**Hand-over after the visit to the pool-care distributor**

Their customers own private pools under trees and net leaves by hand every day. They want a solar pool surface skimmer: a cordless robot that drives about on the water, collects floating leaves and turns off the walls by itself. They expect to take 20,000 a year.

What they need:

- Room for at least 9 litres of leaves, with a 1 kg wet load. One person empties it from the pool's edge, without tools, while it floats.
- A swept lane at least 200 mm wide, at about 0.15 m/s. Twigs and acorns come with the leaves and must not damage it.
- At most 600 x 550 x 210 mm, for the pool-house shelf, and at most 6 kg dry. It gets lifted out and set down roughly on stone.
- 24 hours of work between chargings, a normal day's sun included. In dull weather, a full charge from the mains adapter within 8 hours.
- It takes their stock lithium pack (11.1 V, 4,500 mAh, 72 x 56 x 39 mm) and their 18 V, 1 A adapter with a 5.5 x 2.1 mm plug. The pack must be replaceable with a screwdriver.
- It carries one standard chlorine tablet, 76 mm across and 28 mm thick.
- Chlorinated water and full sun all season. Electrics to IP67. A cracked hull must not sink it.

It will sell at about €450, so we must build it for no more than €130. How it is made, and by whom, is open.

The designer's answer:

## What the pool asks of it

The pack holds 11.1 V x 4.5 Ah = 50 Wh, so 24 hours allows an average of 2.1 W for everything. Three load cases matter: 1 kg of wet leaves aboard, a twig in the intake, and the robot's own weight (5.4 kg, 53 N) landing sideways on something under the hull. Below, x is measured from the centre line, y runs aft and z up from the feet.

## Two hulls with a drawer between them

| Question | Chosen | Alternative | Why the alternative loses |
|---|---|---|---|
| Place of the leaves | basket between two hulls | one hull, basket behind it | 1 kg sits about 0.2 m off centre, a trim of 2 N m; between the hulls it sits near the middle |
| Emptying | drawer out of the bow | lift out under a hinged solar lid | the 1.2 kg lid laid over the bow shifts 0.49 m: 5.8 N m, against an estimated 3 N m of righting moment |
| Buoyancy | foam in draining hulls | sealed hollow hulls | one crack costs about 2 L of lift on one side |
| Steering | two thrusters | one thruster and a rudder | a rudder can't turn it on the spot, nose to the wall |
| Thruster motor | wet rotor | dry motor with a shaft seal | two running seals would sit some 55 mm under water |

The basket is 10 L inside. With hulls about 100 mm wide on each side of a 264 mm mouth, the width comes to 486 mm over the guide wheels. The tyres lead the bow by 16 mm, so they meet the wall first.

## Setting the waterline

Leaves must float over a dam but not drift back. The dam's lip is at z 76 and the empty waterline is planned at z 87, which leaves 11 mm of water over it. Each float displaces about 2 L below that level; submerged plastic carries the rest. A 1 kg load sinks the boat by about 1,000 cm³ / 720 cm² = 14 mm. The foam reaches z 122, so there is reserve above that.

## A roller that leaves with the basket

A six-bladed paddle, 60 mm across and 240 long, sweeps leaves over the dam. At 60 rpm its tips move at 0.19 m/s, a little faster than the boat. On the hulls it would block the drawer, so it rides on the basket and its motor stays aboard. The pinion stands nearly above the roller's gear, and the gear rolls out of mesh as the basket is drawn.

A 100 g clump at the blade's tip needs 0.1 x 9.81 x 0.03 = 0.03 N m; the gear motor gives 0.1. A current limit holds a jam to 0.2 N m, or 6.7 N at the tip, and the controller then reverses or stops the roller. The blades are soft and pass the dam by nearly 5 mm, so they fold over twigs.

The cost aim decides this drive: a stock 25 mm gear motor in a moulded can, instead of a purpose-built waterproof one. Its axis is at z 128, above the loaded waterline, so its lip seal sees splashes. The roller runs in plain acetal blocks.

## Thrust without running seals

Drag at 0.15 m/s is about ½ x 1000 x 0.15² x 0.038 m² = 0.43 N. Each motor gives 0.012 N m at 1,000 rpm, 1.26 W. With half of that useful, a bare 60 mm propeller pushes (2 x 1000 x 0.00283 x 0.63²)^⅓ = 1.3 N. Cruising therefore takes a fraction of rated power, which the 2.1 W average depends on.

The stator is cast in epoxy, and water wets the rotor and its PPS bushes. Each pod hangs on a 3.2 x 14 mm strut. On a bare pod, 53 N sideways at its axis, 29.5 mm below the place where the head widens, would give 53 x 29.5 / 24 mm³ = 65 MPa, about half of what glass-filled PBT bears. A rough landing at least doubles that. A push on a blade's tip doubles it too and twists the strut, which may break it, and bare blades can hurt a child's fingers.

So one cage stands round both thrusters, clear of them. Its wings lie in pockets under the hulls, which take a blow from below or from the side. Twice the robot's weight on one bar of its floor, 9 x 3.5 mm between ribs 22 mm apart, gives 106 x 22 / 4 / 18.4 mm³ = 32 MPa; ASA bears about 45. The slots are 4 mm wide, too narrow for a child's fingertip.

## Power and dry electrics

The deck holds an 18 W panel; four good hours of sun roughly refill the pack. Board and pack sit in one dry box between the sterns. Its cover squeezes a 3 mm sponge gasket to 1.9 mm. The thruster leads enter through M12 glands. The sensor, roller and deck leads run inside the shells, above the floats, to M8 plugs on the box's ends. Sensor boards and key board are potted.

## Emptying it from the pool's edge

The basket's rims slide on ledges, with about 7 mm of bearing on each side. A spring bolt catches the basket's tongue by 4 mm. One hand holds the knob 6 mm aside at the stern, and the other hooks its fingers under the dam and pulls.

## Materials and processes for 20,000 a year

| Pieces | Material | Process | What it asks of the shape |
|---|---|---|---|
| Hulls, shells, deck, tray, wheel arms, dry box and cover, drive housing and can, bezels | ASA, for the sun | injection moulded | walls about 2.5 mm, draft; hull and shell part at z 62 |
| Thruster cage | ASA | injection moulded | slides on all four sides, for the slots and wings |
| Floats | closed-cell polyurethane foam | foamed in a shut mould | draft both ways from z 62, holes for the screw posts |
| Basket, handle, tablet cap | PP | injection moulded | a slide for the back windows |
| Filter cloth | PP | die cut | same plastic as the basket, so it welds |
| Sensor housings, pods, pod caps | PBT-GF30 | injection moulded | slides for side openings |
| Propellers | PP-GF30 | injection moulded | one tool for each hand |
| Gears, bearing blocks, latch, wheel hubs | acetal | injection moulded | cored, even walls |
| Paddle; tyres | TPE; TPU | extruded and sawn; moulded over the hub | constant section; ribs along the draw |
| Roller and propeller shafts | 316 | turned and milled; the latter also ground | flats and tapped ends |
| Motor plate; wheel pins | 316 | stamped; cold headed | flat outline; a round shank, knurled at its tip |
| Keys, lead seal, socket cap | silicone | compression moulded | simple parting |
| Windows and lamp lenses | PC | injection moulded | flat faces |
| Gasket, pack's pad; latch spring | EPDM sponge; 304 | die cut; coiled | flat outline; a plain coil |

## From the bench to the water

The dry box is wired, fitted with its thrusters and closed on the bench, then screwed between the shells. The sensors and roller drive are already on the shells. The deck, built face down, is turned over, laid on top and screwed from below. With the shells still open underneath, the four outside leads are plugged in, the floats go in and the hulls close over them. The cage is then screwed on from below, and the basket slides in last. For service, ten screws at the stern open the box and free the pack.

## Check against the brief

| Target | Verdict |
|---|---|
| 600 x 550 x 210 mm | met: 512 x 486 x 184 |
| 6 kg | met by estimate: about 5.4 kg |
| 9 L | met by volume: 10 L to the rim; how full it packs is to be tested, as the front is open above the dam |
| 1 kg load | to be tested afloat |
| 200 mm lane | met: 240 mm paddle |
| 0.15 m/s; twigs and acorns; turning off the walls by itself | to be tested |
| 24 h | to be tested: the pack alone gives 50 / 2.1 = 23.8 h, and sun must add the rest |
| 8 h charge | to be tested: needs 6.3 W plus losses from an 18 W adapter |
| Pack and adapter plug | plug met: 5.5 x 2.1 mm socket; screwdriver met: the cover takes screws only; the pack's fit isn't shown: the cradle's ribs leave 72.3 x 56.1 mm where they come closest to the pack, under 0.1 mm to spare across, so they must stand further apart by the pack's tolerance, which the buyer has yet to give |
| 76 x 28 mm tablet | met: 79 x 30 mm inside |
| IP67 | to be tested |
| Afloat with a cracked hull | met: the hulls drain anyway, and the foam carries the boat: with 1 kg aboard it floats at 87 + 14 = z 101, and the foam reaches z 122 |
| Emptied afloat without tools | missed so far: 3.9 N m against 3 N m; the cure has to be worked out, see below |
| Set down on stone | to be tested: under twice the robot's weight the cage's floor sees 32 MPa, of the 45 or so that it bears |
| Chlorine and sun all season | to be tested, see below |
| €130 | not costed: pieces, tools and assembly must be priced at 20,000 a year before release; served by the stock gear motor, plain bearings, sealless thrusters and one thread size for nearly all screws |

Weak spots, none of which I accept. The model that follows has no cure yet for the first, and the other two need their tests; all three hold up its release:

- The basket and its roller weigh about 0.6 kg. Drawn 250 mm with a full load, they can already put 1.6 x 9.81 x 0.25 = 3.9 N m over the bow, more than the estimated 3 N m limit. The hand that pulls must also carry the basket. So the ledges need a stop, before 3 N m is reached, past which the basket slides only while its front is held up; its rims, which now clear the tray by only 0.6 mm, need room for that lift.
- The cage keeps fingers off the blades, but long hair may still be drawn through its slots, and the slots cost thrust, more so when leaves are sucked against them. Whether hair catches, and how much thrust is lost with clean slots and with leaves on them, must be tested.
- Acetal and 316 both suffer in strong chlorine, and the latch's 304 spring more than 316, so they need a soak test. The acetal knob also lies in full sun and needs a weathering test. A piece that fails must get another material.

design.py (build123d, millimetres) builds the pieces and their assembly, and ends with product, the parts list, where each made piece names the folder of its shop programs. Its other words: bodies: what moves as one, the first standing still; joins: how the copies of a body hold; joints: a tree, each at 0 in the pose drawn; after: joints that move first; holds_by: the pair that keeps a setting, or hand, or load; stops: copies that meet at the end of a range; followers: pushed along until they touch; springs: their two ends; cables: drawn only; order: each copy with the way it comes from, and how far; show: about six seconds of the product at work; comes_out: pulls right out; pushed: stays until it is moved on; in_place: wound, tied or threaded where it sits; limbs: a latch, tab or flap that bends as part of its piece; carries: the load of its use; yearly: how many are made in a year; spec: the ratings, loads, sizes and flows of such a product; aside: pushed off its place meanwhile; drives: what moves each axis; tools: tool points with their payload; balances: it walks, flies, swims or balances. Part 1 of 3:

FILE: design.py
"""Solar pool surface skimmer: twin hulls, two stern thrusters, a solar deck, and a drawer basket that carries the paddle roller out of the bow."""
import functools
import math

from build123d import *


WALL = 2.5
DRAFT = 1  # degrees on walls
RIB_DRAFT = 0.6  # degrees on ribs, bosses and bores
GAP = 0.3  # between mouldings that do not touch

# Levels
KEEL_Z = 3
SEAM_Z = 62
LEDGE_Z = 157  # top of the shells inside their rim
RIM_Z = 163
DECK_Z = 175
FLOOR_Z = KEEL_Z + WALL

# Flank of a shell: y, x at the seam, x and z of the crease, width of its shoulder, x at the rim, bulge below and above the crease
FLANK = [(-260, 236, 235, 74, 0.5, 203, 0.1, 8), (-190, 235, 234, 75, 0.5, 199, 0.1, 7.5), (-120, 234, 231, 84, 1.5, 195, 0.3, 6), (-50, 233, 226, 98, 4, 192, 1, 4.5),
         (20, 232, 220, 108, 5, 188, 2, 4), (90, 231, 213, 113, 5, 183, 3, 3.5), (170, 228, 204, 115, 4, 177, 3.5, 4), (250, 224, 195, 114, 3, 170, 3.5, 4)]
SHOULDER_H = 4
BILGE = [(0.7, 42), (4, 22), (9, 10), (16, KEEL_Z - 1)]  # how far the hull's side has drawn in, and at what height
KEEL_R = 4
MOUTH_X = 132  # inner wall of a hull at the seam
BOW = [(MOUTH_X, -178), (140, -196), (154, -213), (172, -228), (196, -240), (223, -247), (250, -249)]
BOW_RAKE = 4  # from seam to rim
STERN_AT_SEAM = [(246, 164), (224, 202), (194, 228), (165, 233), (140, 231), (MOUTH_X, 221)]
STERN_AT_RIM = [(192, 146), (174, 190), (160, 208), (150, 213), (139, 214), (MOUTH_X, 207)]
FOREFOOT = [(SEAM_Z + 1, 0), (45, 0.5), (28, 1.4), (14, 3), (KEEL_Z - 1, 7)]  # height, and how far bow, stern and inner wall have drawn in
STEM = [(KEEL_Z - 2, 318), (22, 329), (42, 333), (SEAM_Z, 334), (85, 332), (115, 325), (140, 315), (RIM_Z + 2, 300)]  # the bevel on the bow's outer edge: height, reach along the diagonal
SCOOP = [(-40, 170), (-46, 108), (76, 125), (92, 170)]  # corners of its floor, y and z
SCOOP_X, SCOOP_SWEEP, SCOOP_LEAN = 189, 3.5, 20  # its floor at y = 0 and the top edge; degrees in plan and from upright
BILGE_STEP, BILGE_STEP_DEPTH = [(-55, 0), (0, 44), (165, 44), (175, 0)], 1  # the shallow recess in the hull's quarter: its corners, y and z

# Deck
DECK_BOW = (202, -242, -250)  # half width, y at the corners and in the middle
DECK_WAIST = (192, -20)
DECK_STERN = (173, 211)
DECK_CORNERS, DECK_EDGE = (15, 27), 1.5
TAIL = (92, 221, 67, 246)  # half width and y at its root, and at its tip
WINDOW_BOW = (160, -190, -196)
WINDOW_STERN = (140, 190)
WINDOW_NOTCH = (90, 70, 165)  # half width at root and nose, y of the nose
PANEL_Z, PANEL_T, PANEL_LAP = 171, 2.5, 4
PAD = [(0, 180), (76, 179), (108, DECK_Z)]  # the raised pad of the tail, half of its section
TABS_Y, TAB_STERN_X, TAB = (-117, 6, 126), 123, (14, 4)
CONSOLE_Y, CONSOLE, CONSOLE_Z = 191, (104, 22), 178.3
KEY_X, KEY_D = 42, 9
KNOB = (26, 18, 5.5)

# Sensors
EYE_X, EYE_Y, EYE_Z, EYE = 161, -234, 140, (33, 16)
LAMP_Z, LAMP_D = 153.5, 6
SENSOR_X, SENSOR_Z, SENSOR_R, SENSOR_L = (137, 186), 124, 14, 27

# Guide wheels
WHEEL_AT, WHEEL_D, WHEEL_Z = (223, -246), 40, (67, 79.5)
ARM_Z = (80, 84)

# Roller and dam
ROLLER_Y, ROLLER_Z = -160, 103
PADDLE_D, PADDLE_L, PADDLE_BLADES, PADDLE_TURN = 60, 240, 6, 22
DAM_X, DAM_Z = 124, 58
DAM_TOP = [(-186, 76), (-182, 76), (-170, 68)]  # 5 mm from the blades' tips at the closest

# Thread-forming screws, 2.9 mm
PILOT_D, CLEAR_D, BOSS_D, HEAD_ROOM = 2.3, 3.3, 6.5, 8
PILOT_L, PILOT_FILLED = 8, 2.5  # its depth, and its diameter in glass-filled plastic

# Floats: each section's height, the x of its inner side, of its outer side at each FLOAT_Y, and how far its stern and its bow have drawn in. Their bottom sets the waterline: 87 at the roller, and 1 degree by the stern
FLOAT_Y, FLOAT_R = (-193, -50, 90, 170), 5
FLOAT_SECTIONS = [(28, 138, (227, 225, 222, 218), 3, 45), (SEAM_Z, 136, (230, 228, 226, 222), 0, 0), (90, 137, (227, 222, 218, 211), 5, 1), (122, 138, (217, 197, 195, 192), 12, 2)]
FLOAT_BOW, FLOAT_STERN = (-176, 9), [(0.98, 198), (0.65, 223), (0.1, 227), (0, 219)]  # its inner corner's y and cut; share of the width, and y
FLOAT_PADS, FLOAT_FEET, FLOAT_PAD_D = [(149, -58), (181, -58), (149, 104), (173, 104)], [(180, -110), (180, 90)], 14
FLOAT_HOLE, FLOAT_POCKETS = 14, [(207, -200, -123, 103), (157, -200, -123, 86)]  # round the roller drive: reach, from and to in y, floor

# Hull, shell and what stands on them
LAP_H, LAP_LIP = 2.5, 1.15  # the seam's lap: its height, and the thickness of the hull's lip
POSTS, POST_Z, POST_D = [(190, -187), (152, -108), (184, -30), (152, 40), (173, 128), (152, 145)], 90, 8.2
DECK_SCREWS, DECK_SEAT_Z = [(172, -185), (184, -85), (175, 25), (167, 150)], 159.5
ARM_SCREWS, ARM_SEAT_Z = [(188, -213), (204, -201), (207, -224)], 71
FEET, FOOT_D = [(202, 166), (153, -140)], 14
DRAINS, DRAIN_D = [(172, -202), (160, 213), (176, 212)], 7
WHEEL_PIN = (4, 13, 8, 1.5)  # shank, length, head, head height
TYRE_T, TYRE_RIBS = 3, 24

# Inside the sensors
SENSOR_SCREWS = [(154, -197), (178, -199)]
SENSOR_BOARD, SENSOR_BOARD_Y, SENSOR_BOARD_Z = (42, 25, 7), -221, 143.5  # width, height, corner; its back and middle
SENSOR_LEAD_Z, BROW_X = 149, 142
REBATE, REBATE_LAP = 1.5, 1.5  # seats of bezel and lens
TUBE_X, TUBE_BORE, TUBE_D, WINDOW_D, PIPE_D = 7.5, 9.2, 11.6, 11, 4.4  # emitter and receiver each look through a tube and a window of their own

# Under the deck
TRAY_T = 2
TRAY_SCREWS, SUNK_SCREWS = [(165, -222), (171, 95), (125, 204), (70, 208)], [(60, -215)]  # the second lie in wells, over the basket's way
TRAY_RIBS_X, TRAY_RIBS_Y = (-100, -35, 35, 100), (-130, -65, 0, 65, 130)
SCUPPERS, SCUPPER = [(140, -194), (103, 193)], (10, 8, 1.4)  # they drain the panel's recess
TRAY_DRAINS, TRAY_DRAIN_D = [(120, -205), (178, -40), (100, 203)], 5
PANEL_STOPS = (2.6, (-150, 140), 100, 45)  # diameter; y along the sides, x at the bow and at the stern
DECK_CABLE_D, DECK_CABLE_Y, CABLE_SLOT = 3.5, 197, (153, 167, 62, 90)  # the slot, on the left, passes its plug
JUNCTION, PANEL_LEAD = (24, 14, 3, 148), (25, 2.5)  # the panel's potted lead-out: sizes and y; x and diameter of its lead
PAD_UNDER = CONSOLE_Z - 2
KEY_BOARD, KEY_BOARD_Z, KEY_NOTCH = (-58, 58, -11, 21), 168.6, (-29.1, 14, 7.2)  # about the console's middle
KEY_SCREWS, KEY_POCKET = [(53, 14), (53, -7)], (0.5, 1.4, 165.5)  # the pocket that it is potted in: room, wall, z of its rim
BOARD_T, POTTED_EDGE, TACT_H = 1.6, 0.8, 4.3
LATCH_TRAVEL, STEM_SIZE, BOLT_W = 6, (10, 6), 10
BOLT_X, BOLT_TIP_Z, LATCH_RAMP, LATCH_CATCH = (-12, 11), 155, 20, 4  # the ramps' degrees to the basket's way
BOLT_T, KEY_PLAY, KEY_RING = 3.5, 0.4, 15
SPRING_D, SPRING_WIRE, SPRING_L, SPRING_FREE, SPRING_Z = 5, 0.45, 15, 21, 173

# Roller's shaft, bearings and gears
AXLE_D, AXLE_HEX, HEX_L, AXLE_ENDS, AXLE_FLAT = 6, 7, 243, (8, 14), (5.2, 6)
AXLE_PLAY, AXLE_CHAMFER, END_PLAY = 0.04, 0.5, 0.5
SLIP = 0.15  # play of a moulded bore on a shaft
END_THREAD, END_SINK = (2.5, 7, 9.5), 2.7  # M2.5 in a shaft's end: diameter, depth of thread and of hole; its countersink
BLOCK_W, BLOCK_PITCH, BLOCK_T, BLOCK_Z, BLOCK_KEY = 7, 23, 3, 97, (10, 1.5)
MODULE, TEETH, BACKLASH = 1.5, 17, 0.2
GEAR_X, PINION_X, GEAR_RIM_R = (132.5, 138.5), (131.5, 139.5), 7.8
MESH_ANGLE, MESH_ROOM = 75, 0.3  # the pinion stands nearly above the gear, so that the basket rolls it into mesh and its end play hardly counts
CENTRES = MODULE * TEETH + MESH_ROOM
DRIVE_Y, DRIVE_Z = ROLLER_Y + CENTRES * math.cos(math.radians(MESH_ANGLE)), ROLLER_Z + CENTRES * math.sin(math.radians(MESH_ANGLE))
GEAR_WINDOW = [(-197, 88), (-138, 88), (-138, 143), (-169, 143), (-169, 119), (-197, 119)]  # in the right shell's inner wall, y and z

# Roller drive, along its axis from the seal's face
DRIVE_X = 140
NOSE_D, LIP_SEAL = 14.5, (4, 10, 4)
FLANGE_D, FLANGE_T, EAR_R, EAR_TURN = 52, 3.5, 29.5, 30
HANGER, HANGER_T, SPIGOT = (27.5, 16), 3.5, (5.5, 1.2)  # its two screws, across and along; the spigots that locate it
O_RING = (43, 2)
CAN_D, CAN_END, CAN_WALL, SPOUT_Z = 40, 61, 2, 55
SPOUT_D, LEAD_D = 6, 3
MOTOR_Z, MOTOR_PLATE_T, MOTOR_POST = 11.5, 1, 16
GEAR_MOTOR = (25, 21, 24.4, 19, 7, 2.5, 17)  # gearbox and length, can and length, boss and height, M3 pitch
MOTOR_SHAFT = (4, 20, 3.5, 8)  # D shaft: diameter, length, over the flat, flat's length

# Basket, 10 litres inside
BASKET_X, BASKET_Y, BASKET_Z, BASKET_WALL, BASKET_R = 130, (-125, 151), (6, LEDGE_Z + WALL), 2, 10
RIM_X, RIM_Y, RIM_PLAY, UPSTAND, CHINE = 141, (-115, 156), 0.7, 1.8, 14
RIM_LEAD, BACK_RIM = (26, 3.5, 1.2), [(108, 160), (30, 180)]  # the rims' tapered tails: length, and what they lose in width and height
CHEEK = [(-177, BLOCK_Z), (-143, BLOCK_Z), (-126, LEDGE_Z + WALL)]  # top edge of the cheeks that carry the roller, y and z
DAM_RIBS_X, DAM_VENTS = (-55, 55), [(110, -182.5)]
TONGUE = (26, 212)  # x of the latch tongue's back, y of its tip
CELL_AF, CELL_WEB = 30, 4
TABLET_RING, TABLET_CAP, TABLET_BARB = (85, 8), (79, 30, 1.5), 0.6  # inside and height; the cap takes tablets of 76 x 28
BACK_WINDOW, BACK_PITCH, BACK_Z = (20, 40), 25, (40, 86)
MESH_T, MESH_FLOOR, MESH_BACK, MESH_HOLE = 0.3, (234, 246), (232, 98), 90
HANDLE_Y, HANDLE_W, HANDLE_H, HANDLE_PEG = -10, 24, 20, (134.5, 3)

# Dry box
BOX_OPENING, BOX_Z, BOX_Y, BOX_R = (233, 59), 120.5, (154, 217), 4
BOX_FLANGE, BOX_FLANGE_T, GASKET_W, GASKET_T, GASKET_GAP, COVER_RIB = 12, 3, 4, 3, 1.9, 6
COVER_SCREWS = [(side * x, y) for x, y in ((36, -37), (104, -37), (36, 37), (114, 37), (124, 0)) for side in (1, -1)]
WING_X, WING_ROOT, WING_Y, WING_SCREWS, WING_PAD = 158, 125, (160, 203), [(152, 165), (152, 198)], 0.3
PORT_Y, PORT_Z, PORT_HOLE, PORT_PLUG_L = (175, 194), 133, 10.2, 31  # M8 connectors to IEC 61076-2-104, fixed by M10 x 0.75
PORT_RING, PORT_GROOVE = (10, 1.5), (6.9, 1.15)  # the O-ring in a socket's flange; its groove's outer radius and depth
GLAND_Y, GLAND_HOLE, VENT_HOLE = 178, 12.2, 8.3  # M12 x 1.5 glands, whose holes pass the thrusters' plugs
PACK, PACK_X = (72, 56, 39), -42  # six 18650 cells and their protection board
PAD_FOAM = (56, 24, 6, 4.2)  # sizes, and thickness when squeezed
MAIN_BOARD, MAIN_AT, MAIN_Y = (110, 50), (53, 122.5), 165
MAIN_SCREWS = [(x, y) for x in (-50.5, 50.5) for y in (-20.5, 20.5)] + [(0, -20.5), (0, 20.5)]
SERIES = {"XH": (2.5, 5.8, 11), "PH": (2, 4.5, 8)}  # JST: pitch, width, height with the plug
PLUGS = {"J1": (-39, 20, 4, "XH"), "J2": (-10, 20, 2, "XH"), "J3": (30, 20, 3, "PH"), "J4": (-19, -20, 7, "XH"), "J5": (-22.5, 20, 3, "XH"), "J6": (11, 20, 3, "XH"),
         "J7": (40, -20, 2, "PH"), "J8": (-38, -20, 5, "XH"), "J9": (14, -20, 5, "XH")}  # x, y on the main board, ways, series; only a left and its right are alike
SWITCH_AT, SOCKET_AT, VENT_AT = (40, 120), (88, 120), (-98, 120)  # x and z on the cover
PANEL_HOLE, STRAP = 12.2, (24, 5, 1.2)  # the socket cap's strap: to its eye, width, thickness

# Thrusters, along their axis from the pod's mouth
POD_X, POD_Y, POD_Z = 90, 203, 38
POD_BORE, POD_WALL, POD_NOSE, POD_EAR = 32.6, 2.2, -40, 22.5
STATOR, ROTOR = (32, 16, -22, -6), (15, -24, -4)
POD_HEAD = (13, 45.5)  # its two screws, across and up
POD_WEB, POD_SEAT = 16, (4, 8)  # how far under the screws the head runs out on the strut; width and height of its two seats on the box
BUSH, BOND = (5, 7, 5, 11, 1), 0.1  # flanged bush: bore, outside, length, flange, its thickness; room for its adhesive
ROPE_GUARD = (12.8, 9.6, 9)  # a sleeve that reaches into the hub, so that no hair winds on the shaft: outside, bore, end
PROP_SHAFT, PROP_FLAT = (5, -29, 19), (4.5, 9)
PROP_PLAY, PROP_CHAMFER = 0.1, 0.3
PROP_D, PROP_HUB, PROP_Z, PROP_BLADES = 60, 18, (7, 24), 3
BLADE = [(6.5, 4.5, 6, 4), (18, 12, 6, 2.6), (31, 17, 5, 2)]  # radius, half chord across, half chord along the axis, thickness along the axis

# Thruster cage, between the hulls
CAGE_X, CAGE_Y, CAGE_Z, CAGE_R, CAGE_FLOOR = 130, (154, 233.5), (2, 87), 6, 3.5
CAGE_BACK = (212, 78)  # aft of this y it ends at this z, under the dry box's flange
CAGE_SLOT, CAGE_ROWS = (4, 6.5, 19), (10.5, 32.5, 54.5)  # width, pitch and height of the slots; where their rows begin
CAGE_RIBS_X, CAGE_RIBS_Y, CAGE_RIBS_Z = (-55.25, -16.25, 16.25, 55.25), (182, 206), (30, 16)
CAGE_WING, CAGE_SEAT_Z, CAGE_SCREWS = (153.5, 160, 204), 8, [(147, 166), (147, 198)]  # the wing's end in x, and its reach in y

LOW = (Align.CENTER, Align.CENTER, Align.MIN)
HIGH = (Align.CENTER, Align.CENTER, Align.MAX)


def lean(height, degrees=DRAFT):
    return abs(height) * math.tan(math.radians(degrees))


def both(places):
    return [(side * x, y) for x, y in places for side in (1, -1)]


def polar(radius, count, start=0):
    return [(radius * math.cos(math.radians(start + 360 * k / count)), radius * math.sin(math.radians(start + 360 * k / count))) for k in range(count)]


def block(x0, x1, y0, y1, z0, z1):
    return Solid.make_box(abs(x1 - x0), abs(y1 - y0), abs(z1 - z0), Plane((min(x0, x1), min(y0, y1), min(z0, z1))))


def pins(places, d, root, tip, draft=RIB_DRAFT):
    """Round bosses or holes along z: d across at the tip, and wider at the root by their draft."""
    planes = [Plane((x, y, root), x_dir=(1, 0, 0), z_dir=(0, 0, math.copysign(1, tip - root))) for x, y in places]
    if not draft:
        return [Solid.make_cylinder(d / 2, abs(tip - root), plane) for plane in planes]
    return [Solid.make_cone(d / 2 + lean(tip - root, draft), d / 2, abs(tip - root), plane) for plane in planes]


def pin(d, root, tip, draft=RIB_DRAFT):
    return pins([(0, 0)], d, root, tip, draft)[0]


def pilots(places, mouth, way, length=PILOT_L, d=PILOT_D):
    """Pilot holes for thread-forming screws, with a lead-in."""
    return pins(places, d - 0.1, mouth, mouth + way * length) + pins(places, d - 0.2, mouth, mouth + way * 0.6, 40)


def bush_seat(mouth, way):
    """A slip fit for a bush's sleeve, which is bonded in, so that nothing closes its bore."""
    return pin(BUSH[1] + BOND - 0.04, mouth, mouth + way * (BUSH[2] - BUSH[4] + GAP))


def drafted(face, root, tip, draft=DRAFT):
    """A flat outline extruded along z from root to tip, narrowing by the draft."""
    face = face.faces()[0].moved(Location((0, 0, root)))
    face = face if face.normal_at().Z * (tip - root) > 0 else -face
    if not draft:
        return Solid.extrude(face, (0, 0, tip - root))
    return Solid.extrude_taper(face, (0, 0, 1.1 * (tip - root)), draft).intersect(block(-400, 400, -400, 400, root, tip)).solids()[0]


def rectangle(x0, x1, y0, y1, radius=0.0):
    face = Face.make_rect(abs(x1 - x0), abs(y1 - y0), Plane(((x0 + x1) / 2, (y0 + y1) / 2, 0)))
    return face.fillet_2d(radius, face.vertices()) if radius else face


def polygon(points, plane=Plane.XY):
    return Face(Wire.make_polygon([plane.from_local_coords(p) for p in points]))


def rib(x0, x1, y0, y1, root, tip, draft=RIB_DRAFT):
    """A rib or pad along z with these sizes at its tip."""
    def outline(z, more):
        return rectangle(min(x0, x1) - more, max(x0, x1) + more, min(y0, y1) - more, max(y0, y1) + more).outer_wire().moved(Location((0, 0, z)))
    return Solid.make_loft([outline(root, lean(tip - root, draft)), outline(tip, 0)], ruled=True)


def along_x(points, x0, x1):
    """A polygon of (y, z) points extruded along x."""
    return Solid.extrude(polygon(points, Plane.YZ.offset(x0)), (x1 - x0, 0, 0))


def along_y(points, y0, y1):
    """A polygon of (x, z) points extruded along y."""
    return Solid.extrude(polygon(points, Plane.XZ.offset(-y0)), (0, y1 - y0, 0))


def rod(d, start, way, length):
    return Solid.make_cylinder(d / 2, length, Plane(start, z_dir=way))


def turned(points):
    """A polygon of (radius, z) points revolved about z."""
    return Solid.revolve(polygon(points, Plane.XZ), 360, Axis.Z)


def d_bore(d, flat, z0, z1):
    """A shaft's D section, with its flat towards +y."""
    return pin(d, z0, z1, 0).cut(block(-d, d, flat - d / 2, d, z0, z1))


def tapped_end(end):
    """The tapped and countersunk hole in a shaft that ends at this z."""
    thread, deep, hole = END_THREAD
    return [pin(thread, end, end - deep, 0), pin(thread - 0.45, end, end - hole, 0), pin(END_SINK - 1, end, end - 0.5, 45)]


def left_hand(part):
    with BuildPart() as left:
        add(part)
        mirror(about=Plane.YZ, mode=Mode.REPLACE)
    return left.part


def arc_through(a, b, bulge):
    """An arc in a plane of constant y that bulges to the right of the way from a to b."""
    a, b = Vector(a), Vector(b)
    way = (b - a).normalized()
    return Edge.make_three_point_arc(a, (a + b) / 2 + Vector(way.Z, 0, -way.X) * bulge, b)


def lines(*points):
    return [Edge.make_line(a, b) for a, b in zip(points, points[1:])]


def plan_outline(z, stern, inset, rake=0):
    """Inner wall, bow and stern of the right hull at one height, drawn in by inset."""
    def drawn_in(points):
        out = []
        for k, p in enumerate(points):
            way = (Vector(points[min(k + 1, len(points) - 1)]) - Vector(points[max(k - 1, 0)])).normalized()
            out.append(Vector(p[0] + inset, p[1], z) if p[0] == MOUTH_X else Vector(*p, z) + Vector(-way.Y, way.X, 0) * inset)
        return out
    bow, aft = [p + Vector(0, rake, 0) for p in drawn_in(BOW)], drawn_in(stern)
    return Wire([Edge.make_spline(bow, [Vector(0, -1, 0), Vector(1, -0.05, 0)]), *lines(bow[-1], Vector(260, 0, z), aft[0]),
                 Edge.make_spline(aft, [aft[1] - aft[0], Vector(0, -1, 0)]), Edge.make_line(aft[-1], bow[0])])


def stem_bevel(rows, inset):
    """What the bevel takes off the bow's outer edge."""
    plane = Plane(origin=(-60, -60, 0), x_dir=(1, -1, 0), z_dir=(-1, -1, 0))
    points = [plane.from_local_coords((reach - inset * (1 + 0.2 * abs(z - SEAM_Z) / 100), z)) for z, reach in rows]
    out = plane.x_dir * 80
    return Solid.extrude(Face(Wire([Edge.make_spline(points), *lines(points[-1], points[-1] + out, points[0] + out, points[0])])), (120, 120, 0))


def scoop(inset):
    """The angular recess in the flank: a flat floor, and walls that open outward."""
    def outline(out):
        corners = [(y + (0.9 * out + 0.5 * inset) * math.copysign(1, y), z - (0.25 * out + 0.7 * inset) * (z < SCOOP[0][1])) for y, z in SCOOP]
        return Wire.make_polygon([(SCOOP_X - y * lean(1, SCOOP_SWEEP) + lean(SCOOP[0][1] - z, SCOOP_LEAN) + out - 1.1 * inset, y, z) for y, z in corners])
    return Solid.make_loft([outline(0), outline(24)], ruled=True)


@functools.cache
def shell_body(inset=0.0):
    """The right shell as a solid, or with inset the room inside it."""
    low, high = SEAM_Z - 0.5 * bool(inset), LEDGE_Z - inset if inset else RIM_Z
    sections = []
    for y, seam, cx, cz, shoulder, rim, under, over in FLANK:
        a, b = (seam - inset, y, SEAM_Z - 0.7), (cx - 0.95 * inset, y, cz - 0.45 * inset)
        c, d = (cx - shoulder - 0.95 * inset, y, cz + SHOULDER_H - 0.45 * inset), (rim - 0.7 - 1.3 * inset, y, RIM_Z + 0.7)
        sections.append(Wire([arc_through(a, b, under), Edge.make_line(b, c), arc_through(c, d, over), *lines(d, (100, y, d[2]), (100, y, a[2]), a)]))
    share = (high - SEAM_Z) / (RIM_Z - SEAM_Z)
    stern = [(p[0] + (q[0] - p[0]) * share, p[1] + (q[1] - p[1]) * share) for p, q in zip(STERN_AT_SEAM, STERN_AT_RIM)]
    plan = Solid.make_loft([plan_outline(low, STERN_AT_SEAM, inset), plan_outline(high, stern, inset + lean(high - SEAM_Z), BOW_RAKE * share)], ruled=True)
    return (Part() + Solid.make_loft(sections) & plan) - stem_bevel([(SEAM_Z - 2, STEM[3][1]), *STEM[4:]], inset) - scoop(inset)


def hull_side(inset, x):
    """What lies between the hull's side, drawn in by inset, and an upright plane at x."""
    sections = []
    for y, seam, *_ in FLANK:
        side = [Vector(seam - inset, y, SEAM_Z + 1), *(Vector(seam - back - inset * (1 + back / 45), y, z) for back, z in BILGE)]
        sections.append(Wire([Edge.make_spline(side), *lines(side[-1], (x, y, side[-1].Z), (x, y, side[0].Z), side[0])]))
    return Solid.make_loft(sections)


def bilge_step(inset=0.0):
    """The recess in the hull's quarter, or with inset the wall behind it too."""
    corners = [(y + (inset if y > 0 else -inset / 2), z + inset * bool(z)) for y, z in BILGE_STEP]
    return hull_side(inset + BILGE_STEP_DEPTH, 260) & along_x(corners, 190, 250)


@functools.cache
def hull_body(inset=0.0):
    """The right hull as a solid, or with inset the room inside it."""
    plan = Solid.make_loft([plan_outline(z, STERN_AT_SEAM, back + inset * (1 + back / 45)) for z, back in FOREFOOT])
    slab = Solid.make_box(400, 600, SEAM_Z + 0.5 * bool(inset) - KEEL_Z - inset, Plane((0, -300, KEEL_Z + inset)))
    return ((Part() + hull_side(inset, 100) & slab) & plan) - stem_bevel([*STEM[:3], (SEAM_Z + 2, STEM[3][1])], inset)


def seam_lap(inset, low, high=SEAM_Z):
    """The seam's outline, drawn in by inset, as a slab."""
    flank = [Vector(seam - inset, y) for y, seam, *_ in FLANK]
    with BuildSketch() as outline:
        add(Face(plan_outline(0, STERN_AT_SEAM, inset)))
        add(Face(Wire([Edge.make_spline(flank), *lines(flank[-1], (100, flank[-1].Y), (100, flank[0].Y), flank[0])])), mode=Mode.INTERSECT)
        with Locations(Rot(0, 0, -45) * Pos(STEM[3][1] - inset, 0)):
            Rectangle(80, 200, align=(Align.MIN, Align.CENTER), mode=Mode.SUBTRACT)
    return drafted(outline.sketch, low, high, 0)


def deck_outline(inset=0.0):
    (bx, by, nose), (wx, wy), (sx, sy), (root, ry, tip, ty) = DECK_BOW, DECK_WAIST, DECK_STERN, TAIL
    with BuildSketch() as outline:
        with BuildLine():
            ThreePointArc((-bx, by), (0, nose), (bx, by))
            ThreePointArc((bx, by), (wx, wy), (sx, sy))
            Polyline((sx, sy), (root, ry), (tip, ty), (-tip, ty), (-root, ry), (-sx, sy))
            ThreePointArc((-sx, sy), (-wx, wy), (-bx, by))
        make_face()
        for x, radius in ((bx, DECK_CORNERS[0]), (sx, DECK_CORNERS[1]), (root, 12), (tip, 12)):
            fillet([v for v in outline.vertices() if abs(abs(v.X) - x) < 0.01], radius)
        if inset:
            offset(amount=-inset)
    return outline.sketch


def window_outline(grow=0.0):
    (bx, by, nose), (sx, sy), (root, tip, ny) = WINDOW_BOW, WINDOW_STERN, WINDOW_NOTCH
    with BuildSketch() as outline:
        with BuildLine():
            ThreePointArc((-bx, by), (0, nose), (bx, by))
            Polyline((bx, by), (sx, sy), (root, sy), (tip, ny), (-tip, ny), (-root, sy), (-sx, sy), (-bx, by))
        make_face()
        fillet([v for v in outline.vertices() if abs(v.X) < tip + 1], 10)
        fillet([v for v in outline.vertices() if abs(v.X) > root - 1], 5)
        if grow:
            offset(amount=grow)
    return outline.sketch


# ---------------------------------------------------------------- hulls


def float_section(z, inner, outer, short, rake):
    (bow_y, cut), wide = FLOAT_BOW, outer[-1] - inner
    corners = [(inner, bow_y + rake), (inner + cut, FLOAT_Y[0] + rake), (outer[0], FLOAT_Y[0] + rake), *zip(outer[1:], FLOAT_Y[1:]),
               *((inner + share * (wide - short / 2), y - short) for share, y in FLOAT_STERN)]
    face = polygon(corners, Plane.XY.offset(z))
    return face.fillet_2d(FLOAT_R, [v for v in face.vertices() if not FLOAT_Y[1] - 1 < v.Y < FLOAT_Y[-1] + 1]).outer_wire()


@functools.cache
def plain_float():
    """Closed-cell foam, which can't flood. It fills the hull's plan, so that bow and stern both have buoyancy in reserve."""
    (low, *_), (top, *_), (x, y), r = FLOAT_SECTIONS[0], FLOAT_SECTIONS[-1], POSTS[0], FLOAT_HOLE / 2
    with BuildPart() as foam:
        add(Solid.make_loft([float_section(*section) for section in FLOAT_SECTIONS], ruled=True))
        add(pins(FLOAT_PADS, FLOAT_PAD_D, top - 1, LEDGE_Z - WALL, 2) + pins(FLOAT_FEET, 2 * FLOAT_PAD_D, low + 1, FLOOR_Z, 2))  # they bear on the shell's ledge and the hull's floor
        for face in (low - 1, top + 1):
            add([*pins(POSTS[1:], FLOAT_HOLE, face, SEAM_Z, DRAFT), rib(x - r, x + r, y - 2 * r, y + r, face, SEAM_Z, DRAFT)], mode=Mode.SUBTRACT)
    return foam.part


def make_right_float():
    with BuildPart() as foam:
        add(plain_float())
        add([rib(MOUTH_X, x, y0, y1, FLOAT_SECTIONS[-1][0] + 1, floor, DRAFT) for x, y0, y1, floor in FLOAT_POCKETS], mode=Mode.SUBTRACT)
    return foam.part


def hull_rebate():
    return seam_lap(LAP_LIP, SEAM_Z - LAP_H - GAP, SEAM_Z + 1)


def cage_pocket(inset=0.0):
    """The pocket under the hull for the thruster cage's wing, or with inset the wall round it too."""
    x, y0, y1 = CAGE_WING
    return block(MOUTH_X - 10, x + GAP + inset, y0 - GAP - inset, y1 + GAP + inset, 0, CAGE_SEAT_Z + inset)


@functools.cache
def make_right_hull():
    with BuildPart() as hull:
        add(hull_body())
        fillet(hull.faces().sort_by(Axis.Z)[0].edges(), KEEL_R)
        add(bilge_step(), mode=Mode.SUBTRACT)
        add(hull_body(WALL) - bilge_step(WALL) - cage_pocket(WALL), mode=Mode.SUBTRACT)
        add(hull_rebate(), mode=Mode.SUBTRACT)
        with BuildSketch():  # ring feet
            with Locations(*FEET):
                Circle(FOOT_D / 2)
                Circle(FOOT_D / 2 - 2, mode=Mode.SUBTRACT)
        extrude(amount=KEEL_Z)
        add(pins(ARM_SCREWS, HEAD_ROOM + 3, FLOOR_Z - 1, ARM_SEAT_Z) + pins(POSTS, HEAD_ROOM + 3.5, FLOOR_Z - 1, POST_Z + 2))  # screw wells under the wheel arm and the shell's posts
        for places, seat in ((ARM_SCREWS, ARM_SEAT_Z), (POSTS, POST_Z)):
            add(pins(places, HEAD_ROOM - 0.6, KEEL_Z - 1, seat - WALL) + pins(places, CLEAR_D, KEEL_Z, seat, 0), mode=Mode.SUBTRACT)
        add(pins(POSTS, POST_D + 0.2, POST_Z + 2, POST_Z, 12), mode=Mode.SUBTRACT)  # sockets that lead the posts in
        add(pins(DRAINS, DRAIN_D, KEEL_Z - 1, FLOOR_Z + 1, 0), mode=Mode.SUBTRACT)
        add(pins(CAGE_SCREWS, BOSS_D, CAGE_SEAT_Z + 1, CAGE_SEAT_Z + PILOT_L + 2))
        add([cage_pocket(), *pilots(CAGE_SCREWS, CAGE_SEAT_Z, 1)], mode=Mode.SUBTRACT)
    return hull.part


def sensor_section(grow=0.0):
    """A sensor housing seen from the bow: its sides have draft, its lower inner corner is round."""
    (x0, x1), top = SENSOR_X, RIM_Z + 1
    side = lean(top - SENSOR_Z)
    face = polygon([(x0 - grow, top), (x0 + side - grow, SENSOR_Z - grow), (x1 - side + grow, SENSOR_Z - grow), (x1 + grow, top)], Plane.XZ)
    return face.fillet_2d(SENSOR_R + grow, [face.vertices().group_by(Axis.Z)[0].sort_by(Axis.X)[0]])


def arm_outline(grow=0.0):
    with BuildSketch() as outline:
        (ax, ay), (bx, by), (x, y), r = *ARM_SCREWS[:2], WHEEL_AT, WHEEL_D / 2 - 1
        Polygon((x - 0.8 * r, y), (x, y), (x + 0.4 * r, y + 0.7 * r), (bx + 2, by), (ax, ay - 2), align=None)
        with Locations(WHEEL_AT):
            Circle(r)
        with Locations(*ARM_SCREWS):
            Circle(BOSS_D / 2 + 2)
        if grow:
            offset(amount=grow)
    return outline.sketch


def gear_window():
    """The way of the roller's gear and of the pinion through the right shell's inner wall, which a slide forms."""
    face = polygon(GEAR_WINDOW, Plane.YZ.offset(MOUTH_X - 2))
    return Solid.extrude_taper(face, (18, 0, 0), DRAFT)


def hanger_screws():
    return [(DRIVE_X + HANGER[1], DRIVE_Y + side * HANGER[0]) for side in (1, -1)]


def shell_top_notches():
    """For the sensor housing and the dry box's plugs."""
    return [Solid.extrude(sensor_section(GAP).moved(Location((0, EYE_Y + SENSOR_L + GAP, 0))), (0, -50, -0.6)),
            rib(MOUTH_X - 5, MOUTH_X + 9, PORT_Y[0] - 8, PORT_Y[1] + 8, LEDGE_Z + 1, PORT_Z - 9, 3)]


def wheel_notch():
    return pins([WHEEL_AT], WHEEL_D + 3, SEAM_Z - LAP_H - 1, ARM_Z[1] + GAP, 3)


@functools.cache
def plain_shell():
    under, rim = LEDGE_Z - WALL, [(x - 1.8, y) for y, _, _, _, _, x, _, _ in FLANK[1:-1]]
    ledge = [(100, -260), (SENSOR_X[1] + 1, -260), (SENSOR_X[1] + 1, -231), (192, -230), (199, -222), *rim, (174, 182), (170.8, 189), (164.5, 198.5), (157.8, 205.5), (150, 209.5), (100, 211)]
    guide, stop, flare = RIM_X + RIM_PLAY, RIM_Y[1], BOW[0][1]
    with BuildPart() as shell:
        add(shell_body())
        add(shell_body(WALL), mode=Mode.SUBTRACT)
        add(drafted(polygon(ledge), RIM_Z, LEDGE_Z), mode=Mode.SUBTRACT)
        add(seam_lap(LAP_LIP + SLIP, SEAM_Z - LAP_H).cut(seam_lap(WALL - SLIP, SEAM_Z - LAP_H)))  # the tongue of the seam's lap
        add(drafted(polygon([(guide, stop), (guide, flare + 10), (guide + 4, flare - 8), (guide + 5.8, flare - 8), (guide + 1.8, flare + 10), (guide + 1.8, stop + WALL),
                             (MOUTH_X + WALL, stop + WALL), (MOUTH_X + WALL, stop)]), LEDGE_Z, RIM_Z))  # the basket's guide, with a flared mouth and an end stop
        add(pins(POSTS, POST_D, under + 1, POST_Z) + pins(DECK_SCREWS, HEAD_ROOM + 4, under + 1, RIM_Z))
        add(pins(SENSOR_SCREWS + WING_SCREWS, BOSS_D, under + 1, LEDGE_Z - PILOT_L - 2) + pins(WING_SCREWS, BOSS_D - 0.5, under + 1, LEDGE_Z + WING_PAD))
        add(pins(POSTS, POST_D - 3.4, LEDGE_Z + 1, POST_Z + PILOT_L + 2) + pilots(POSTS, POST_Z, 1), mode=Mode.SUBTRACT)
        add(pins(DECK_SCREWS, HEAD_ROOM, under - 1, DECK_SEAT_Z) + pins(DECK_SCREWS, CLEAR_D, LEDGE_Z, RIM_Z, 0), mode=Mode.SUBTRACT)
        add(pilots(SENSOR_SCREWS, LEDGE_Z, -1) + pilots(WING_SCREWS, LEDGE_Z + WING_PAD, -1, PILOT_L + WING_PAD), mode=Mode.SUBTRACT)
        add(shell_top_notches() + wheel_notch(), mode=Mode.SUBTRACT)
    return shell.part


def make_right_shell():
    mouth = LEDGE_Z - WALL - SPIGOT[1]
    with BuildPart() as shell:
        add(plain_shell())
        add(pins(hanger_screws(), BOSS_D, LEDGE_Z - 1, RIM_Z - GAP) + pins(hanger_screws(), SPIGOT[0], LEDGE_Z - 1, mouth, 3))
        add([*pilots(hanger_screws(), mouth, 1), gear_window()], mode=Mode.SUBTRACT)
    return shell.part


def make_left_float():
    return left_hand(plain_float())


def make_left_hull():
    return left_hand(make_right_hull())


def make_left_shell():
    with BuildPart() as shell:
        add(plain_shell())
        add(drafted(rectangle(*CABLE_SLOT, 6), LEDGE_Z - WALL, LEDGE_Z, 0), mode=Mode.SUBTRACT)
    return left_hand(shell.part)


# ---------------------------------------------------------------- guide wheels


@functools.cache
def make_right_wheel_arm():
    with BuildPart() as arm:
        add(drafted(arm_outline(), *ARM_Z))
        add(pins(ARM_SCREWS, BOSS_D, ARM_Z[0] + 1, ARM_SEAT_Z))
        add(pins([WHEEL_AT], 2 * WHEEL_PIN[0], ARM_Z[0] + 1, WHEEL_Z[0] + 7))
        add(pilots(ARM_SCREWS, ARM_SEAT_Z, 1), mode=Mode.SUBTRACT)
        add(pins([WHEEL_AT], WHEEL_PIN[0] - 0.1, WHEEL_Z[0], WHEEL_Z[0] + 1.2 + WHEEL_PIN[1]) + pins([WHEEL_AT], WHEEL_PIN[0] - 0.3, WHEEL_Z[0] + 7, WHEEL_Z[0] + 7.6, 40), mode=Mode.SUBTRACT)
    return arm.part


def make_left_wheel_arm():
    return left_hand(make_right_wheel_arm())


def make_wheel_hub():
    high, rim, bore = WHEEL_Z[1] - WHEEL_Z[0], WHEEL_D / 2 - TYRE_T, WHEEL_PIN[0] / 2 + 0.15
    with BuildPart() as hub:
        with BuildSketch(Plane.XZ):
            Polygon((bore, 1.5), (bore + 2.3, 1.5), (bore + 2.4, 3), (rim - 2.1, 3), (rim - 2, 0), (rim - 0.1, 0), (rim, 4), (rim - 0.15, high), (rim - 2, high), (rim - 2.2, 5), (bore + 2.4, 5),
                    (bore + 2.3, 6.7), (bore, 6.7), align=None)
        revolve(axis=Axis.Z)
    return hub.part


def make_tyre():
    high, r = WHEEL_Z[1] - WHEEL_Z[0], WHEEL_D / 2
    with BuildPart() as tyre:
        with BuildSketch(Plane.XZ):
            Polygon((r - TYRE_T - 0.1, 0), (r - 0.2, 0), (r, high), (r - TYRE_T - 0.15, high), (r - TYRE_T, 4), align=None)
        revolve(axis=Axis.Z)
        add(pins(polar(r + 0.3, TYRE_RIBS), 2, 0, high), mode=Mode.SUBTRACT)
    return tyre.part


def make_wheel_pin():
    """Its head lies under z = 0. The knurl is rolled on and not drawn"""
    d, length, head, high = WHEEL_PIN
    with BuildPart() as stud:
        with BuildSketch(Plane.XZ):
            Polygon((0, -high), (head / 2 - 0.4, -high), (head / 2, 0.4 - high), (head / 2, 0), (d / 2, 0), (d / 2, length - 0.6), (d / 2 - 0.35, length), (0, length), align=None)
        revolve(axis=Axis.Z)
    return stud.part


# ---------------------------------------------------------------- sensors

TUBE_L = SENSOR_BOARD_Y - BOARD_T - EYE_Y - REBATE
TUBES = both([(TUBE_X, 0)])


def sensor_openings():
    """Seats and openings of bezel and lens, which a slide forms."""
    def stepped(width, height, z, lap):
        for less, depth in ((-0.2, REBATE), (2 * lap, WALL + 1)):
            with BuildSketch(Plane((EYE_X, EYE_Y - 1, z), x_dir=(1, 0, 0), z_dir=(0, 1, 0))) as outline:
                SlotOverall(width - less, height - less) if width > height else Circle((width - less) / 2)
            yield Solid.extrude(outline.sketch.face(), (0, 1 + depth, 0))
    return [*stepped(*EYE, EYE_Z, REBATE_LAP), *stepped(LAMP_D, LAMP_D, LAMP_Z, (LAMP_D - PIPE_D - 0.4) / 2)]


def sensor_lead_notch():
    """The lead is potted in it, which takes any pull off the board."""
    back = EYE_Y + SENSOR_L
    return rib(EYE_X - 2.05, EYE_X + 2.05, back - WALL - 1, back + 1, LEDGE_Z + 1, SENSOR_LEAD_Z, 3).fuse(rod(4, (EYE_X, back - WALL - 1, SENSOR_LEAD_Z + 0.2), (0, 1, 0), WALL + 2))


def sensor_top_room():
    """Behind the housing's brow, and beside it, where the basket's rim slides over the housing."""
    return [rib(SENSOR_X[0] - 4, SENSOR_X[1] + 4, EYE_Y + WALL - 0.1, EYE_Y + SENSOR_L + 1, RIM_Z, LEDGE_Z, DRAFT), rib(SENSOR_X[0] - 4, BROW_X, EYE_Y - 1, EYE_Y + WALL + 1, RIM_Z, LEDGE_Z, DRAFT)]


def sensor_body(inset=0.0):
    side, top = lean(RIM_Z - SENSOR_Z, RIB_DRAFT), RIM_Z - 0.5 + inset
    front, back = EYE_Y + inset, EYE_Y + SENSOR_L - inset
    ends = along_x([(front, top), (front + side, SENSOR_Z - 1), (back - side, SENSOR_Z - 1), (back, top)], 100, 220)
    return Solid.extrude(sensor_section(-inset).moved(Location((0, EYE_Y - 5, 0))), (0, SENSOR_L + 10, 0)).intersect(ends).solids()[0]


@functools.cache
def make_right_sensor_housing():
    (x0, x1), back, foot = SENSOR_X, EYE_Y + SENSOR_L, SENSOR_BOARD_Z - SENSOR_BOARD[1] / 2
    with BuildPart() as housing:
        add(sensor_body())
        add(sensor_body(WALL), mode=Mode.SUBTRACT)
        add(sensor_top_room(), mode=Mode.SUBTRACT)
        grooves = [rib(x, x + way * 4.5, y, y + 1.2, SENSOR_Z, LEDGE_Z - 2) for x, way in ((x0, 1), (x1, -1)) for y in (SENSOR_BOARD_Y + 0.35, SENSOR_BOARD_Y - BOARD_T - 1.55)]
        saddles = [rib(x - 0.7, x + 0.7, SENSOR_BOARD_Y - 5, SENSOR_BOARD_Y + 3, SENSOR_Z, foot) for x in (EYE_X - 8, EYE_X + 8)]
        add([piece for r in grooves + saddles for piece in r.intersect(sensor_body(1)).solids()])
        add([drafted(rectangle(x - HEAD_ROOM / 2, x + HEAD_ROOM / 2, back - WALL + GAP, y + HEAD_ROOM / 2, 1), LEDGE_Z, LEDGE_Z + WALL) for x, y in SENSOR_SCREWS])  # ears that lie on the shell's ledge
        add([*pins(SENSOR_SCREWS, CLEAR_D, LEDGE_Z, LEDGE_Z + WALL, 0), *sensor_openings(), sensor_lead_notch()], mode=Mode.SUBTRACT)
    return housing.part


def make_left_sensor_housing():
    return left_hand(make_right_sensor_housing())


def make_sensor_bezel():
    """Opaque, and its tubes stand on the board: no light passes from the emitter to the receiver inside the sensor."""
    wide, high = EYE
    with BuildPart() as bezel:
        with BuildSketch():
            SlotOverall(wide, high)
        extrude(amount=REBATE)
        with BuildSketch():
            SlotOverall(wide - 2 * REBATE_LAP - GAP, high - 2 * REBATE_LAP - GAP)
        extrude(amount=REBATE - WALL)
        add(pins(TUBES, TUBE_D, 0, -TUBE_L))
        add(pins(TUBES, TUBE_BORE, -TUBE_L, 0) + pins(TUBES, WINDOW_D + 0.2, 0, REBATE, 0), mode=Mode.SUBTRACT)
    return bezel.part


def make_sensor_window():
    """Passes infrared only."""
    with BuildPart() as window:
        Cylinder(WINDOW_D / 2, REBATE, align=LOW)
    return window.part


def make_lamp_lens():
    """Its pipe stands on the board, over the lamp."""
    with BuildPart() as lens:
        Cylinder(LAMP_D / 2, REBATE, align=LOW)
        add(pin(PIPE_D, 0, -TUBE_L))
        add(pin(PIPE_D / 2, -TUBE_L, 1.3 - TUBE_L), mode=Mode.SUBTRACT)
    return lens.part


def make_sensor_board():
    width, height, corner = SENSOR_BOARD
    with BuildPart() as board:
        with BuildSketch() as outline:
            Rectangle(width, height)
            chamfer(outline.vertices().group_by(Axis.Y)[0], corner)
        extrude(amount=BOARD_T)
    return board.part


def parts_room(board, below, above):
    """The layer that a board's parts and joints stand in. Resin fills it too, but is drawn clear of it"""
    outline = Face(board.faces().sort_by(Axis.Z)[0].outer_wire().offset_2d(-POTTED_EDGE, kind=Kind.INTERSECTION))
    return drafted(outline, -below, BOARD_T + above, 0)


@functools.cache
def make_right_sensor_potting():
    """Poured in from the open top, round the tubes and over the board."""
    face, board = Plane.XZ.offset(-EYE_Y - REBATE).location, make_sensor_board()
    with BuildPart() as resin:
        add(sensor_body(WALL))
        add(block(*SENSOR_X, EYE_Y, EYE_Y + SENSOR_L, LEDGE_Z - 0.2, RIM_Z + WALL), mode=Mode.SUBTRACT)
        add(make_right_sensor_housing(), mode=Mode.SUBTRACT)
        add([Pos(EYE_X, SENSOR_BOARD_Y, SENSOR_BOARD_Z) * Rot(90, 0, 0) * solid for solid in (board, parts_room(board, 1.2, 1.9))], mode=Mode.SUBTRACT)
        add([face * solid for solid in pins([(EYE_X + x, EYE_Z) for x, _ in TUBES], TUBE_D, 0, -TUBE_L) + pins([(EYE_X, LAMP_Z)], PIPE_D, 0, -TUBE_L)], mode=Mode.SUBTRACT)
        add(rod(LEAD_D + 0.2, (EYE_X, SENSOR_BOARD_Y, SENSOR_LEAD_Z), (0, 1, 0), SENSOR_L), mode=Mode.SUBTRACT)
    return resin.part


def make_left_sensor_potting():
    return left_hand(make_right_sensor_potting())


# ---------------------------------------------------------------- deck

DECK_CABLE_Z = RIM_Z + TRAY_T + DECK_CABLE_D / 2


def pad_section(drop):
    half = [(x, z - drop) for x, z in PAD]
    return [*half[::-1], *((-x, z) for x, z in half[1:]), (-PAD[-1][0], RIM_Z + 1), (PAD[-1][0], RIM_Z + 1)]


def deck_body(inset=0.0):
    """The deck as a solid without its window, or with inset the room under it."""
    plan = drafted(deck_outline(inset), RIM_Z - 0.5 * bool(inset), PAD[0][1] + 1, 2)
    flat = block(-250, 250, -300, 300, RIM_Z - 1, DECK_Z - inset)
    return plan.intersect(flat.fuse(along_y(pad_section(inset), WINDOW_NOTCH[2] - 15, 300))).solids()[0]


def scuppers():
    wide, long, high = SCUPPER
    return [block(x - wide / 2, x + wide / 2, y - long / 2, y + long / 2, PANEL_Z - 1, PANEL_Z + high) for x, y in both(SCUPPERS)]


def key_pocket(grow, root, tip):
    """The key board's outline, grown all round, with draft from root to tip."""
    (x0, x1, y0, y1), (left, right, back) = KEY_BOARD, KEY_NOTCH
    return rib(x0 - grow, x1 + grow, CONSOLE_Y + y0 - grow, CONSOLE_Y + y1 + grow, root, tip).cut(rib(left + grow, right - grow, CONSOLE_Y + 2 * y0, CONSOLE_Y + back - grow, tip, root))


def key_leads():
    """The ways of the deck cable and of the panel's lead into the key board's pocket."""
    (x0, _, y0, _), (x, d) = KEY_BOARD, PANEL_LEAD
    return [rib(x0 - 3, x0 + 4, DECK_CABLE_Y - DECK_CABLE_D / 2 - 0.1, DECK_CABLE_Y + DECK_CABLE_D / 2 + 0.1, RIM_Z, KEY_BOARD_Z, 3),
            rib(x - d / 2 - 0.1, x + d / 2 + 0.1, CONSOLE_Y + y0 - 3, CONSOLE_Y + y0 + 5, RIM_Z, KEY_BOARD_Z, 3)]


@functools.cache
def make_deck():
    (bx, by, _), (sx, sy), seat = WINDOW_BOW, WINDOW_STERN, KEY_BOARD_Z + BOARD_T
    keys, key_screws = both([(KEY_X, CONSOLE_Y)]), both([(x, CONSOLE_Y + y) for x, y in KEY_SCREWS])
    spring_end, (tab_l, tab_w), tray_screws, (room, wall, rim) = BOLT_X[0] - SPRING_L, TAB, both(TRAY_SCREWS + DECK_SCREWS), KEY_POCKET
    with BuildPart() as deck:
        add(deck_body())
        skirt = [face for face in deck.faces() if face.bounding_box().min.Z < RIM_Z + 0.1]
        fillet([edge for face in skirt for edge in face.edges() if edge.bounding_box().min.Z > DECK_Z - 0.1], DECK_EDGE)
        add(deck_body(WALL), mode=Mode.SUBTRACT)
        add(drafted(window_outline(WALL), PAD[0][1], PANEL_Z).intersect(deck_body(1)).solids())  # the window's wall presses on the panel
        add([drafted(window_outline(), PAD[0][1] + 1, PANEL_Z - 1, 2), *scuppers()], mode=Mode.SUBTRACT)
        add(block(-CONSOLE[0] / 2 - 6, CONSOLE[0] / 2 + 6, CONSOLE_Y - CONSOLE[1] / 2 - 2, CONSOLE_Y + CONSOLE[1] / 2 + 2, PAD_UNDER, CONSOLE_Z))
        slant = math.degrees(math.atan2(bx - sx, sy - by))
        tabs = [(side * (bx + (sx - bx) * (y - by) / (sy - by)), y, side * (slant - 90)) for y in TABS_Y for side in (1, -1)] + [(side * TAB_STERN_X, sy, 0) for side in (1, -1)]
        add([Location((x, y, 0), (0, 0, turn)) * drafted(rectangle(-tab_l / 2, tab_l / 2, -tab_w, 1.5, 1), PANEL_Z, DECK_Z - 0.7, 5) for x, y, turn in tabs])
        with BuildSketch(Plane.XY.offset(CONSOLE_Z)):
            with Locations((0, CONSOLE_Y)):
                SlotOverall(*CONSOLE)
        extrude(amount=3, mode=Mode.SUBTRACT)
        bosses = pins(tray_screws, BOSS_D, PAD[0][1], RIM_Z + TRAY_T) + pins(both(SUNK_SCREWS), BOSS_D, PAD[0][1], RIM_Z + 2 * TRAY_T) + pins(key_screws, BOSS_D - 1, PAD[0][1], seat)
        pocket = key_pocket(room + wall, PAD[0][1], rim).cut(key_pocket(room, rim - 1, PAD[0][1] + 1), *key_leads())  # its wall also backs the latch's spring and guides the bolt
        add([piece for solid in (*bosses, pocket) for piece in solid.intersect(deck_body(2)).solids()])
        add(rib(spring_end - 1, BOLT_X[0] + 16, CONSOLE_Y - BOLT_W / 2 - GAP, CONSOLE_Y - BOLT_W / 2 - GAP - wall, PAD_UNDER + 1, seat))  # the other side of the bolt's track
        add([rib(spring_end - 1, BOLT_X[0] - LATCH_TRAVEL - 1, CONSOLE_Y + side * (SPRING_D / 2 + GAP), CONSOLE_Y + side * (SPRING_D / 2 + GAP + 1.2), PAD_UNDER + 1, seat) for side in (1, -1)])
        add([collar.cut(bore) for collar, bore in zip(pins(keys, KEY_RING + 2.4, PAD_UNDER + 1, PAD_UNDER - 2.5), pins(keys, KEY_RING, PAD_UNDER - 3, PAD_UNDER))])  # collars that centre the keys
        add(pilots(tray_screws, RIM_Z + TRAY_T, 1, PILOT_L + 0.1) + pilots(both(SUNK_SCREWS), RIM_Z + 2 * TRAY_T, 1, 6.6) + pilots(key_screws, seat, 1, 7), mode=Mode.SUBTRACT)
        add(pins(keys, KEY_D + 0.4, PAD_UNDER - 1, CONSOLE_Z + 1, 0), mode=Mode.SUBTRACT)
        add(block(-STEM_SIZE[0] / 2 - LATCH_TRAVEL, STEM_SIZE[0] / 2, CONSOLE_Y - STEM_SIZE[1] / 2 - 0.2, CONSOLE_Y + STEM_SIZE[1] / 2 + 0.2, PAD_UNDER - 1, CONSOLE_Z + 1), mode=Mode.SUBTRACT)
    return deck.part

def make_key_potting():
    """Poured with the deck upside down; the keys' rings keep it off the switches."""
    (room, _, rim), board = KEY_POCKET, make_key_board()
    with BuildPart() as resin:
        add(key_pocket(room, rim - 1, PAD[0][1] + 1))
        add(block(-200, 200, 0, 300, rim + 0.1, PAD_UNDER), mode=Mode.INTERSECT)
        add([make_deck(), *(Pos(0, CONSOLE_Y, KEY_BOARD_Z) * solid for solid in (board, parts_room(board, 0, 1))), *key_leads()], mode=Mode.SUBTRACT)
        add(pins(both([(KEY_X, CONSOLE_Y)]), KEY_RING + 0.2, KEY_BOARD_Z + BOARD_T, PAD_UNDER, 0), mode=Mode.SUBTRACT)
        add(pins(both([(x, CONSOLE_Y + y) for x, y in KEY_SCREWS]), BOSS_D - 1, rim, KEY_BOARD_Z + BOARD_T, 0), mode=Mode.SUBTRACT)
    return resin.part.solids().sort_by(SortBy.VOLUME)[-1]


def make_solar_panel():
    long, wide, high, y = JUNCTION
    with BuildPart() as panel:
        add(drafted(window_outline(PANEL_LAP), PANEL_Z - PANEL_T, PANEL_Z, 0))
        with Locations((0, y, PANEL_Z - PANEL_T)):
            Box(long, wide, high, align=HIGH)
    return panel.part


def panel_stops():
    """Posts just outside the panel's edge, on the right side."""
    (d, sides, bow, stern), (bx, by, nose), (sx, sy) = PANEL_STOPS, WINDOW_BOW, WINDOW_STERN
    out = PANEL_LAP + 0.6 + d / 2
    return [*((bx + (sx - bx) * (y - by) / (sy - by) + out, y) for y in sides), (bow, nose + (by - nose) * (bow / bx) ** 2 - out), (stern, WINDOW_NOTCH[2] + out)]


def make_lid_tray():
    top, bed, (bx, by, _), (sx, sy), (x0, x1, y0, y1) = RIM_Z + TRAY_T, PANEL_Z - PANEL_T, WINDOW_BOW, WINDOW_STERN, CABLE_SLOT
    with BuildPart() as tray:
        with BuildSketch(Plane.XY.offset(RIM_Z)):
            add(deck_outline(WALL + 0.5))
            add(rectangle(-x0, -x1, y0, y1, 6), mode=Mode.SUBTRACT)
            add(rectangle(BOLT_X[1] - LATCH_TRAVEL - 4.5, BOLT_X[1] + 0.5, CONSOLE_Y - BOLT_W / 2 - 0.1, CONSOLE_Y + BOLT_W / 2 + 0.1), mode=Mode.SUBTRACT)  # guides the bolt's leg, and takes the basket's pull
            with Locations(*both(TRAY_DRAINS)):
                Circle(TRAY_DRAIN_D / 2, mode=Mode.SUBTRACT)
        extrude(amount=TRAY_T)
        add(drafted(window_outline(2), top - 1, bed, 2).cut(drafted(window_outline(0.4), bed + 1, top - 2, 2)))  # the panel's bed
        add([rib(x - 0.6, x + 0.6, by - 6 + abs(x) / 25, WINDOW_NOTCH[2] + 1 if abs(x) < WINDOW_NOTCH[1] else sy + 1, top - 1, bed, 2) for x in TRAY_RIBS_X])
        add([rib(-w, w, y - 0.6, y + 0.6, top - 1, bed, 2) for y in TRAY_RIBS_Y for w in [bx + 1 + (sx - bx) * (y - by) / (sy - by)]])
        add(pins(both(panel_stops()), PANEL_STOPS[0], top - 1, PANEL_Z - 0.5) + pins(both(SUNK_SCREWS), HEAD_ROOM + 3, top - 1, top + TRAY_T))
        add(rib(PANEL_LEAD[0] - 5, PANEL_LEAD[0] + 3, JUNCTION[3] + 10, WINDOW_NOTCH[2] + 5, bed + 1, top, 3), mode=Mode.SUBTRACT)  # way for the panel's lead
        add(rib(BOLT_X[0] - SPRING_L + 1, BOLT_X[0] - LATCH_TRAVEL - 2, CONSOLE_Y - 0.8, CONSOLE_Y + 0.8, top - 1, SPRING_Z - SPRING_D / 2 - 0.2))  # keeps the spring in its channel
        add(pins(both(SUNK_SCREWS), HEAD_ROOM - 1, RIM_Z, top) + pins(both(TRAY_SCREWS + DECK_SCREWS + SUNK_SCREWS), CLEAR_D, RIM_Z, top + TRAY_T, 0), mode=Mode.SUBTRACT)
    return tray.part


def make_latch_knob():
    long, wide, high = KNOB
    with BuildPart() as knob:
        add(drafted(rectangle(-long / 2, long / 2, -wide / 2, wide / 2, 2), 0, high, 8))
        fillet(knob.edges().group_by(Axis.Z)[-1], 0.8)
        add(drafted(rectangle(2 - long / 2, long / 2 - 2, 2 - wide / 2, wide / 2 - 2, 1), 0, high - 2, 8), mode=Mode.SUBTRACT)
        add(rib(-STEM_SIZE[0] / 2 + 0.06, STEM_SIZE[0] / 2 - 0.06, -STEM_SIZE[1] / 2, STEM_SIZE[1] / 2, high - 1.5, PAD_UNDER - CONSOLE_Z - 0.2))
        add(pilots([(0, 0)], PAD_UNDER - CONSOLE_Z - 0.2, 1, 6.5), mode=Mode.SUBTRACT)
    return knob.part


def make_latch_bolt():
    """About the knob's screw. Its leg hangs through the tray; the basket's tongue pushes it aside, and it springs back behind the barb."""
    (x0, x1), tip, top, half = BOLT_X, BOLT_TIP_Z, PAD_UNDER - 0.2, BOLT_W / 2
    with BuildPart() as bolt:
        add(along_y([(x0, top), (x0 + 0.1, SPRING_Z - 3), (x0 + 2.3, SPRING_Z - 3), (x0 + 2.4, top - BOLT_T), (x1 - 4.2, top - BOLT_T), (x1 - 4, tip), (x1 - 0.25, tip), (x1, top)], -half, half))
        add(along_x([(-half, top), (0.25 - half, tip), (half - 0.25, tip), (half, top)], x0 - 1, x1 + 1), mode=Mode.INTERSECT)
        add(drafted(polygon([(x1 + 1, 1 / lean(1, LATCH_RAMP)), (x1 - lean(BOLT_W - 3, LATCH_RAMP), 3 - BOLT_W), (x1 + 1, 3 - BOLT_W)]), tip - 1, RIM_Z - 1), mode=Mode.SUBTRACT)
        add(pin(CLEAR_D, top, top - 5, 0), mode=Mode.SUBTRACT)
    return bolt.part


def make_latch_spring():
    with BuildPart() as spring:
        Cylinder(SPRING_D / 2, SPRING_L, align=LOW)
        Cylinder(SPRING_D / 2 - SPRING_WIRE, SPRING_L, align=LOW, mode=Mode.SUBTRACT)
    return spring.part


def make_key():
    """A lit silicone key. The board presses its ring against the deck; its web flexes, and the plunger stands just clear of the switch."""
    under, top, r, ring = PAD_UNDER - KEY_BOARD_Z - BOARD_T, CONSOLE_Z + 1.2 - KEY_BOARD_Z - BOARD_T, KEY_D / 2, KEY_RING / 2
    with BuildPart() as key:
        with BuildSketch(Plane.XZ):
            Polygon((ring - 1.1, 0), (ring, 0), (ring - 0.1, under + 0.7), (ring - 1, under + 0.7), (ring - 1.2, under), (r, under), (r, top - 0.5), (r - 0.5, top), (0, top),
                    (0, TACT_H + KEY_PLAY), (2, TACT_H + KEY_PLAY), (2.5, under - 0.8), (ring - 1.2, under - 0.8), align=None)
        revolve(axis=Axis.Z)
    return key.part


def make_key_board():
    left, right, back = KEY_NOTCH
    with BuildPart() as board:
        with BuildSketch():
            add(rectangle(*KEY_BOARD))
            add(rectangle(left, right, KEY_BOARD[2] - 2, back, 1), mode=Mode.SUBTRACT)
            with Locations(*both(KEY_SCREWS)):
                Circle(1.6, mode=Mode.SUBTRACT)
        extrude(amount=BOARD_T)
    return board.part
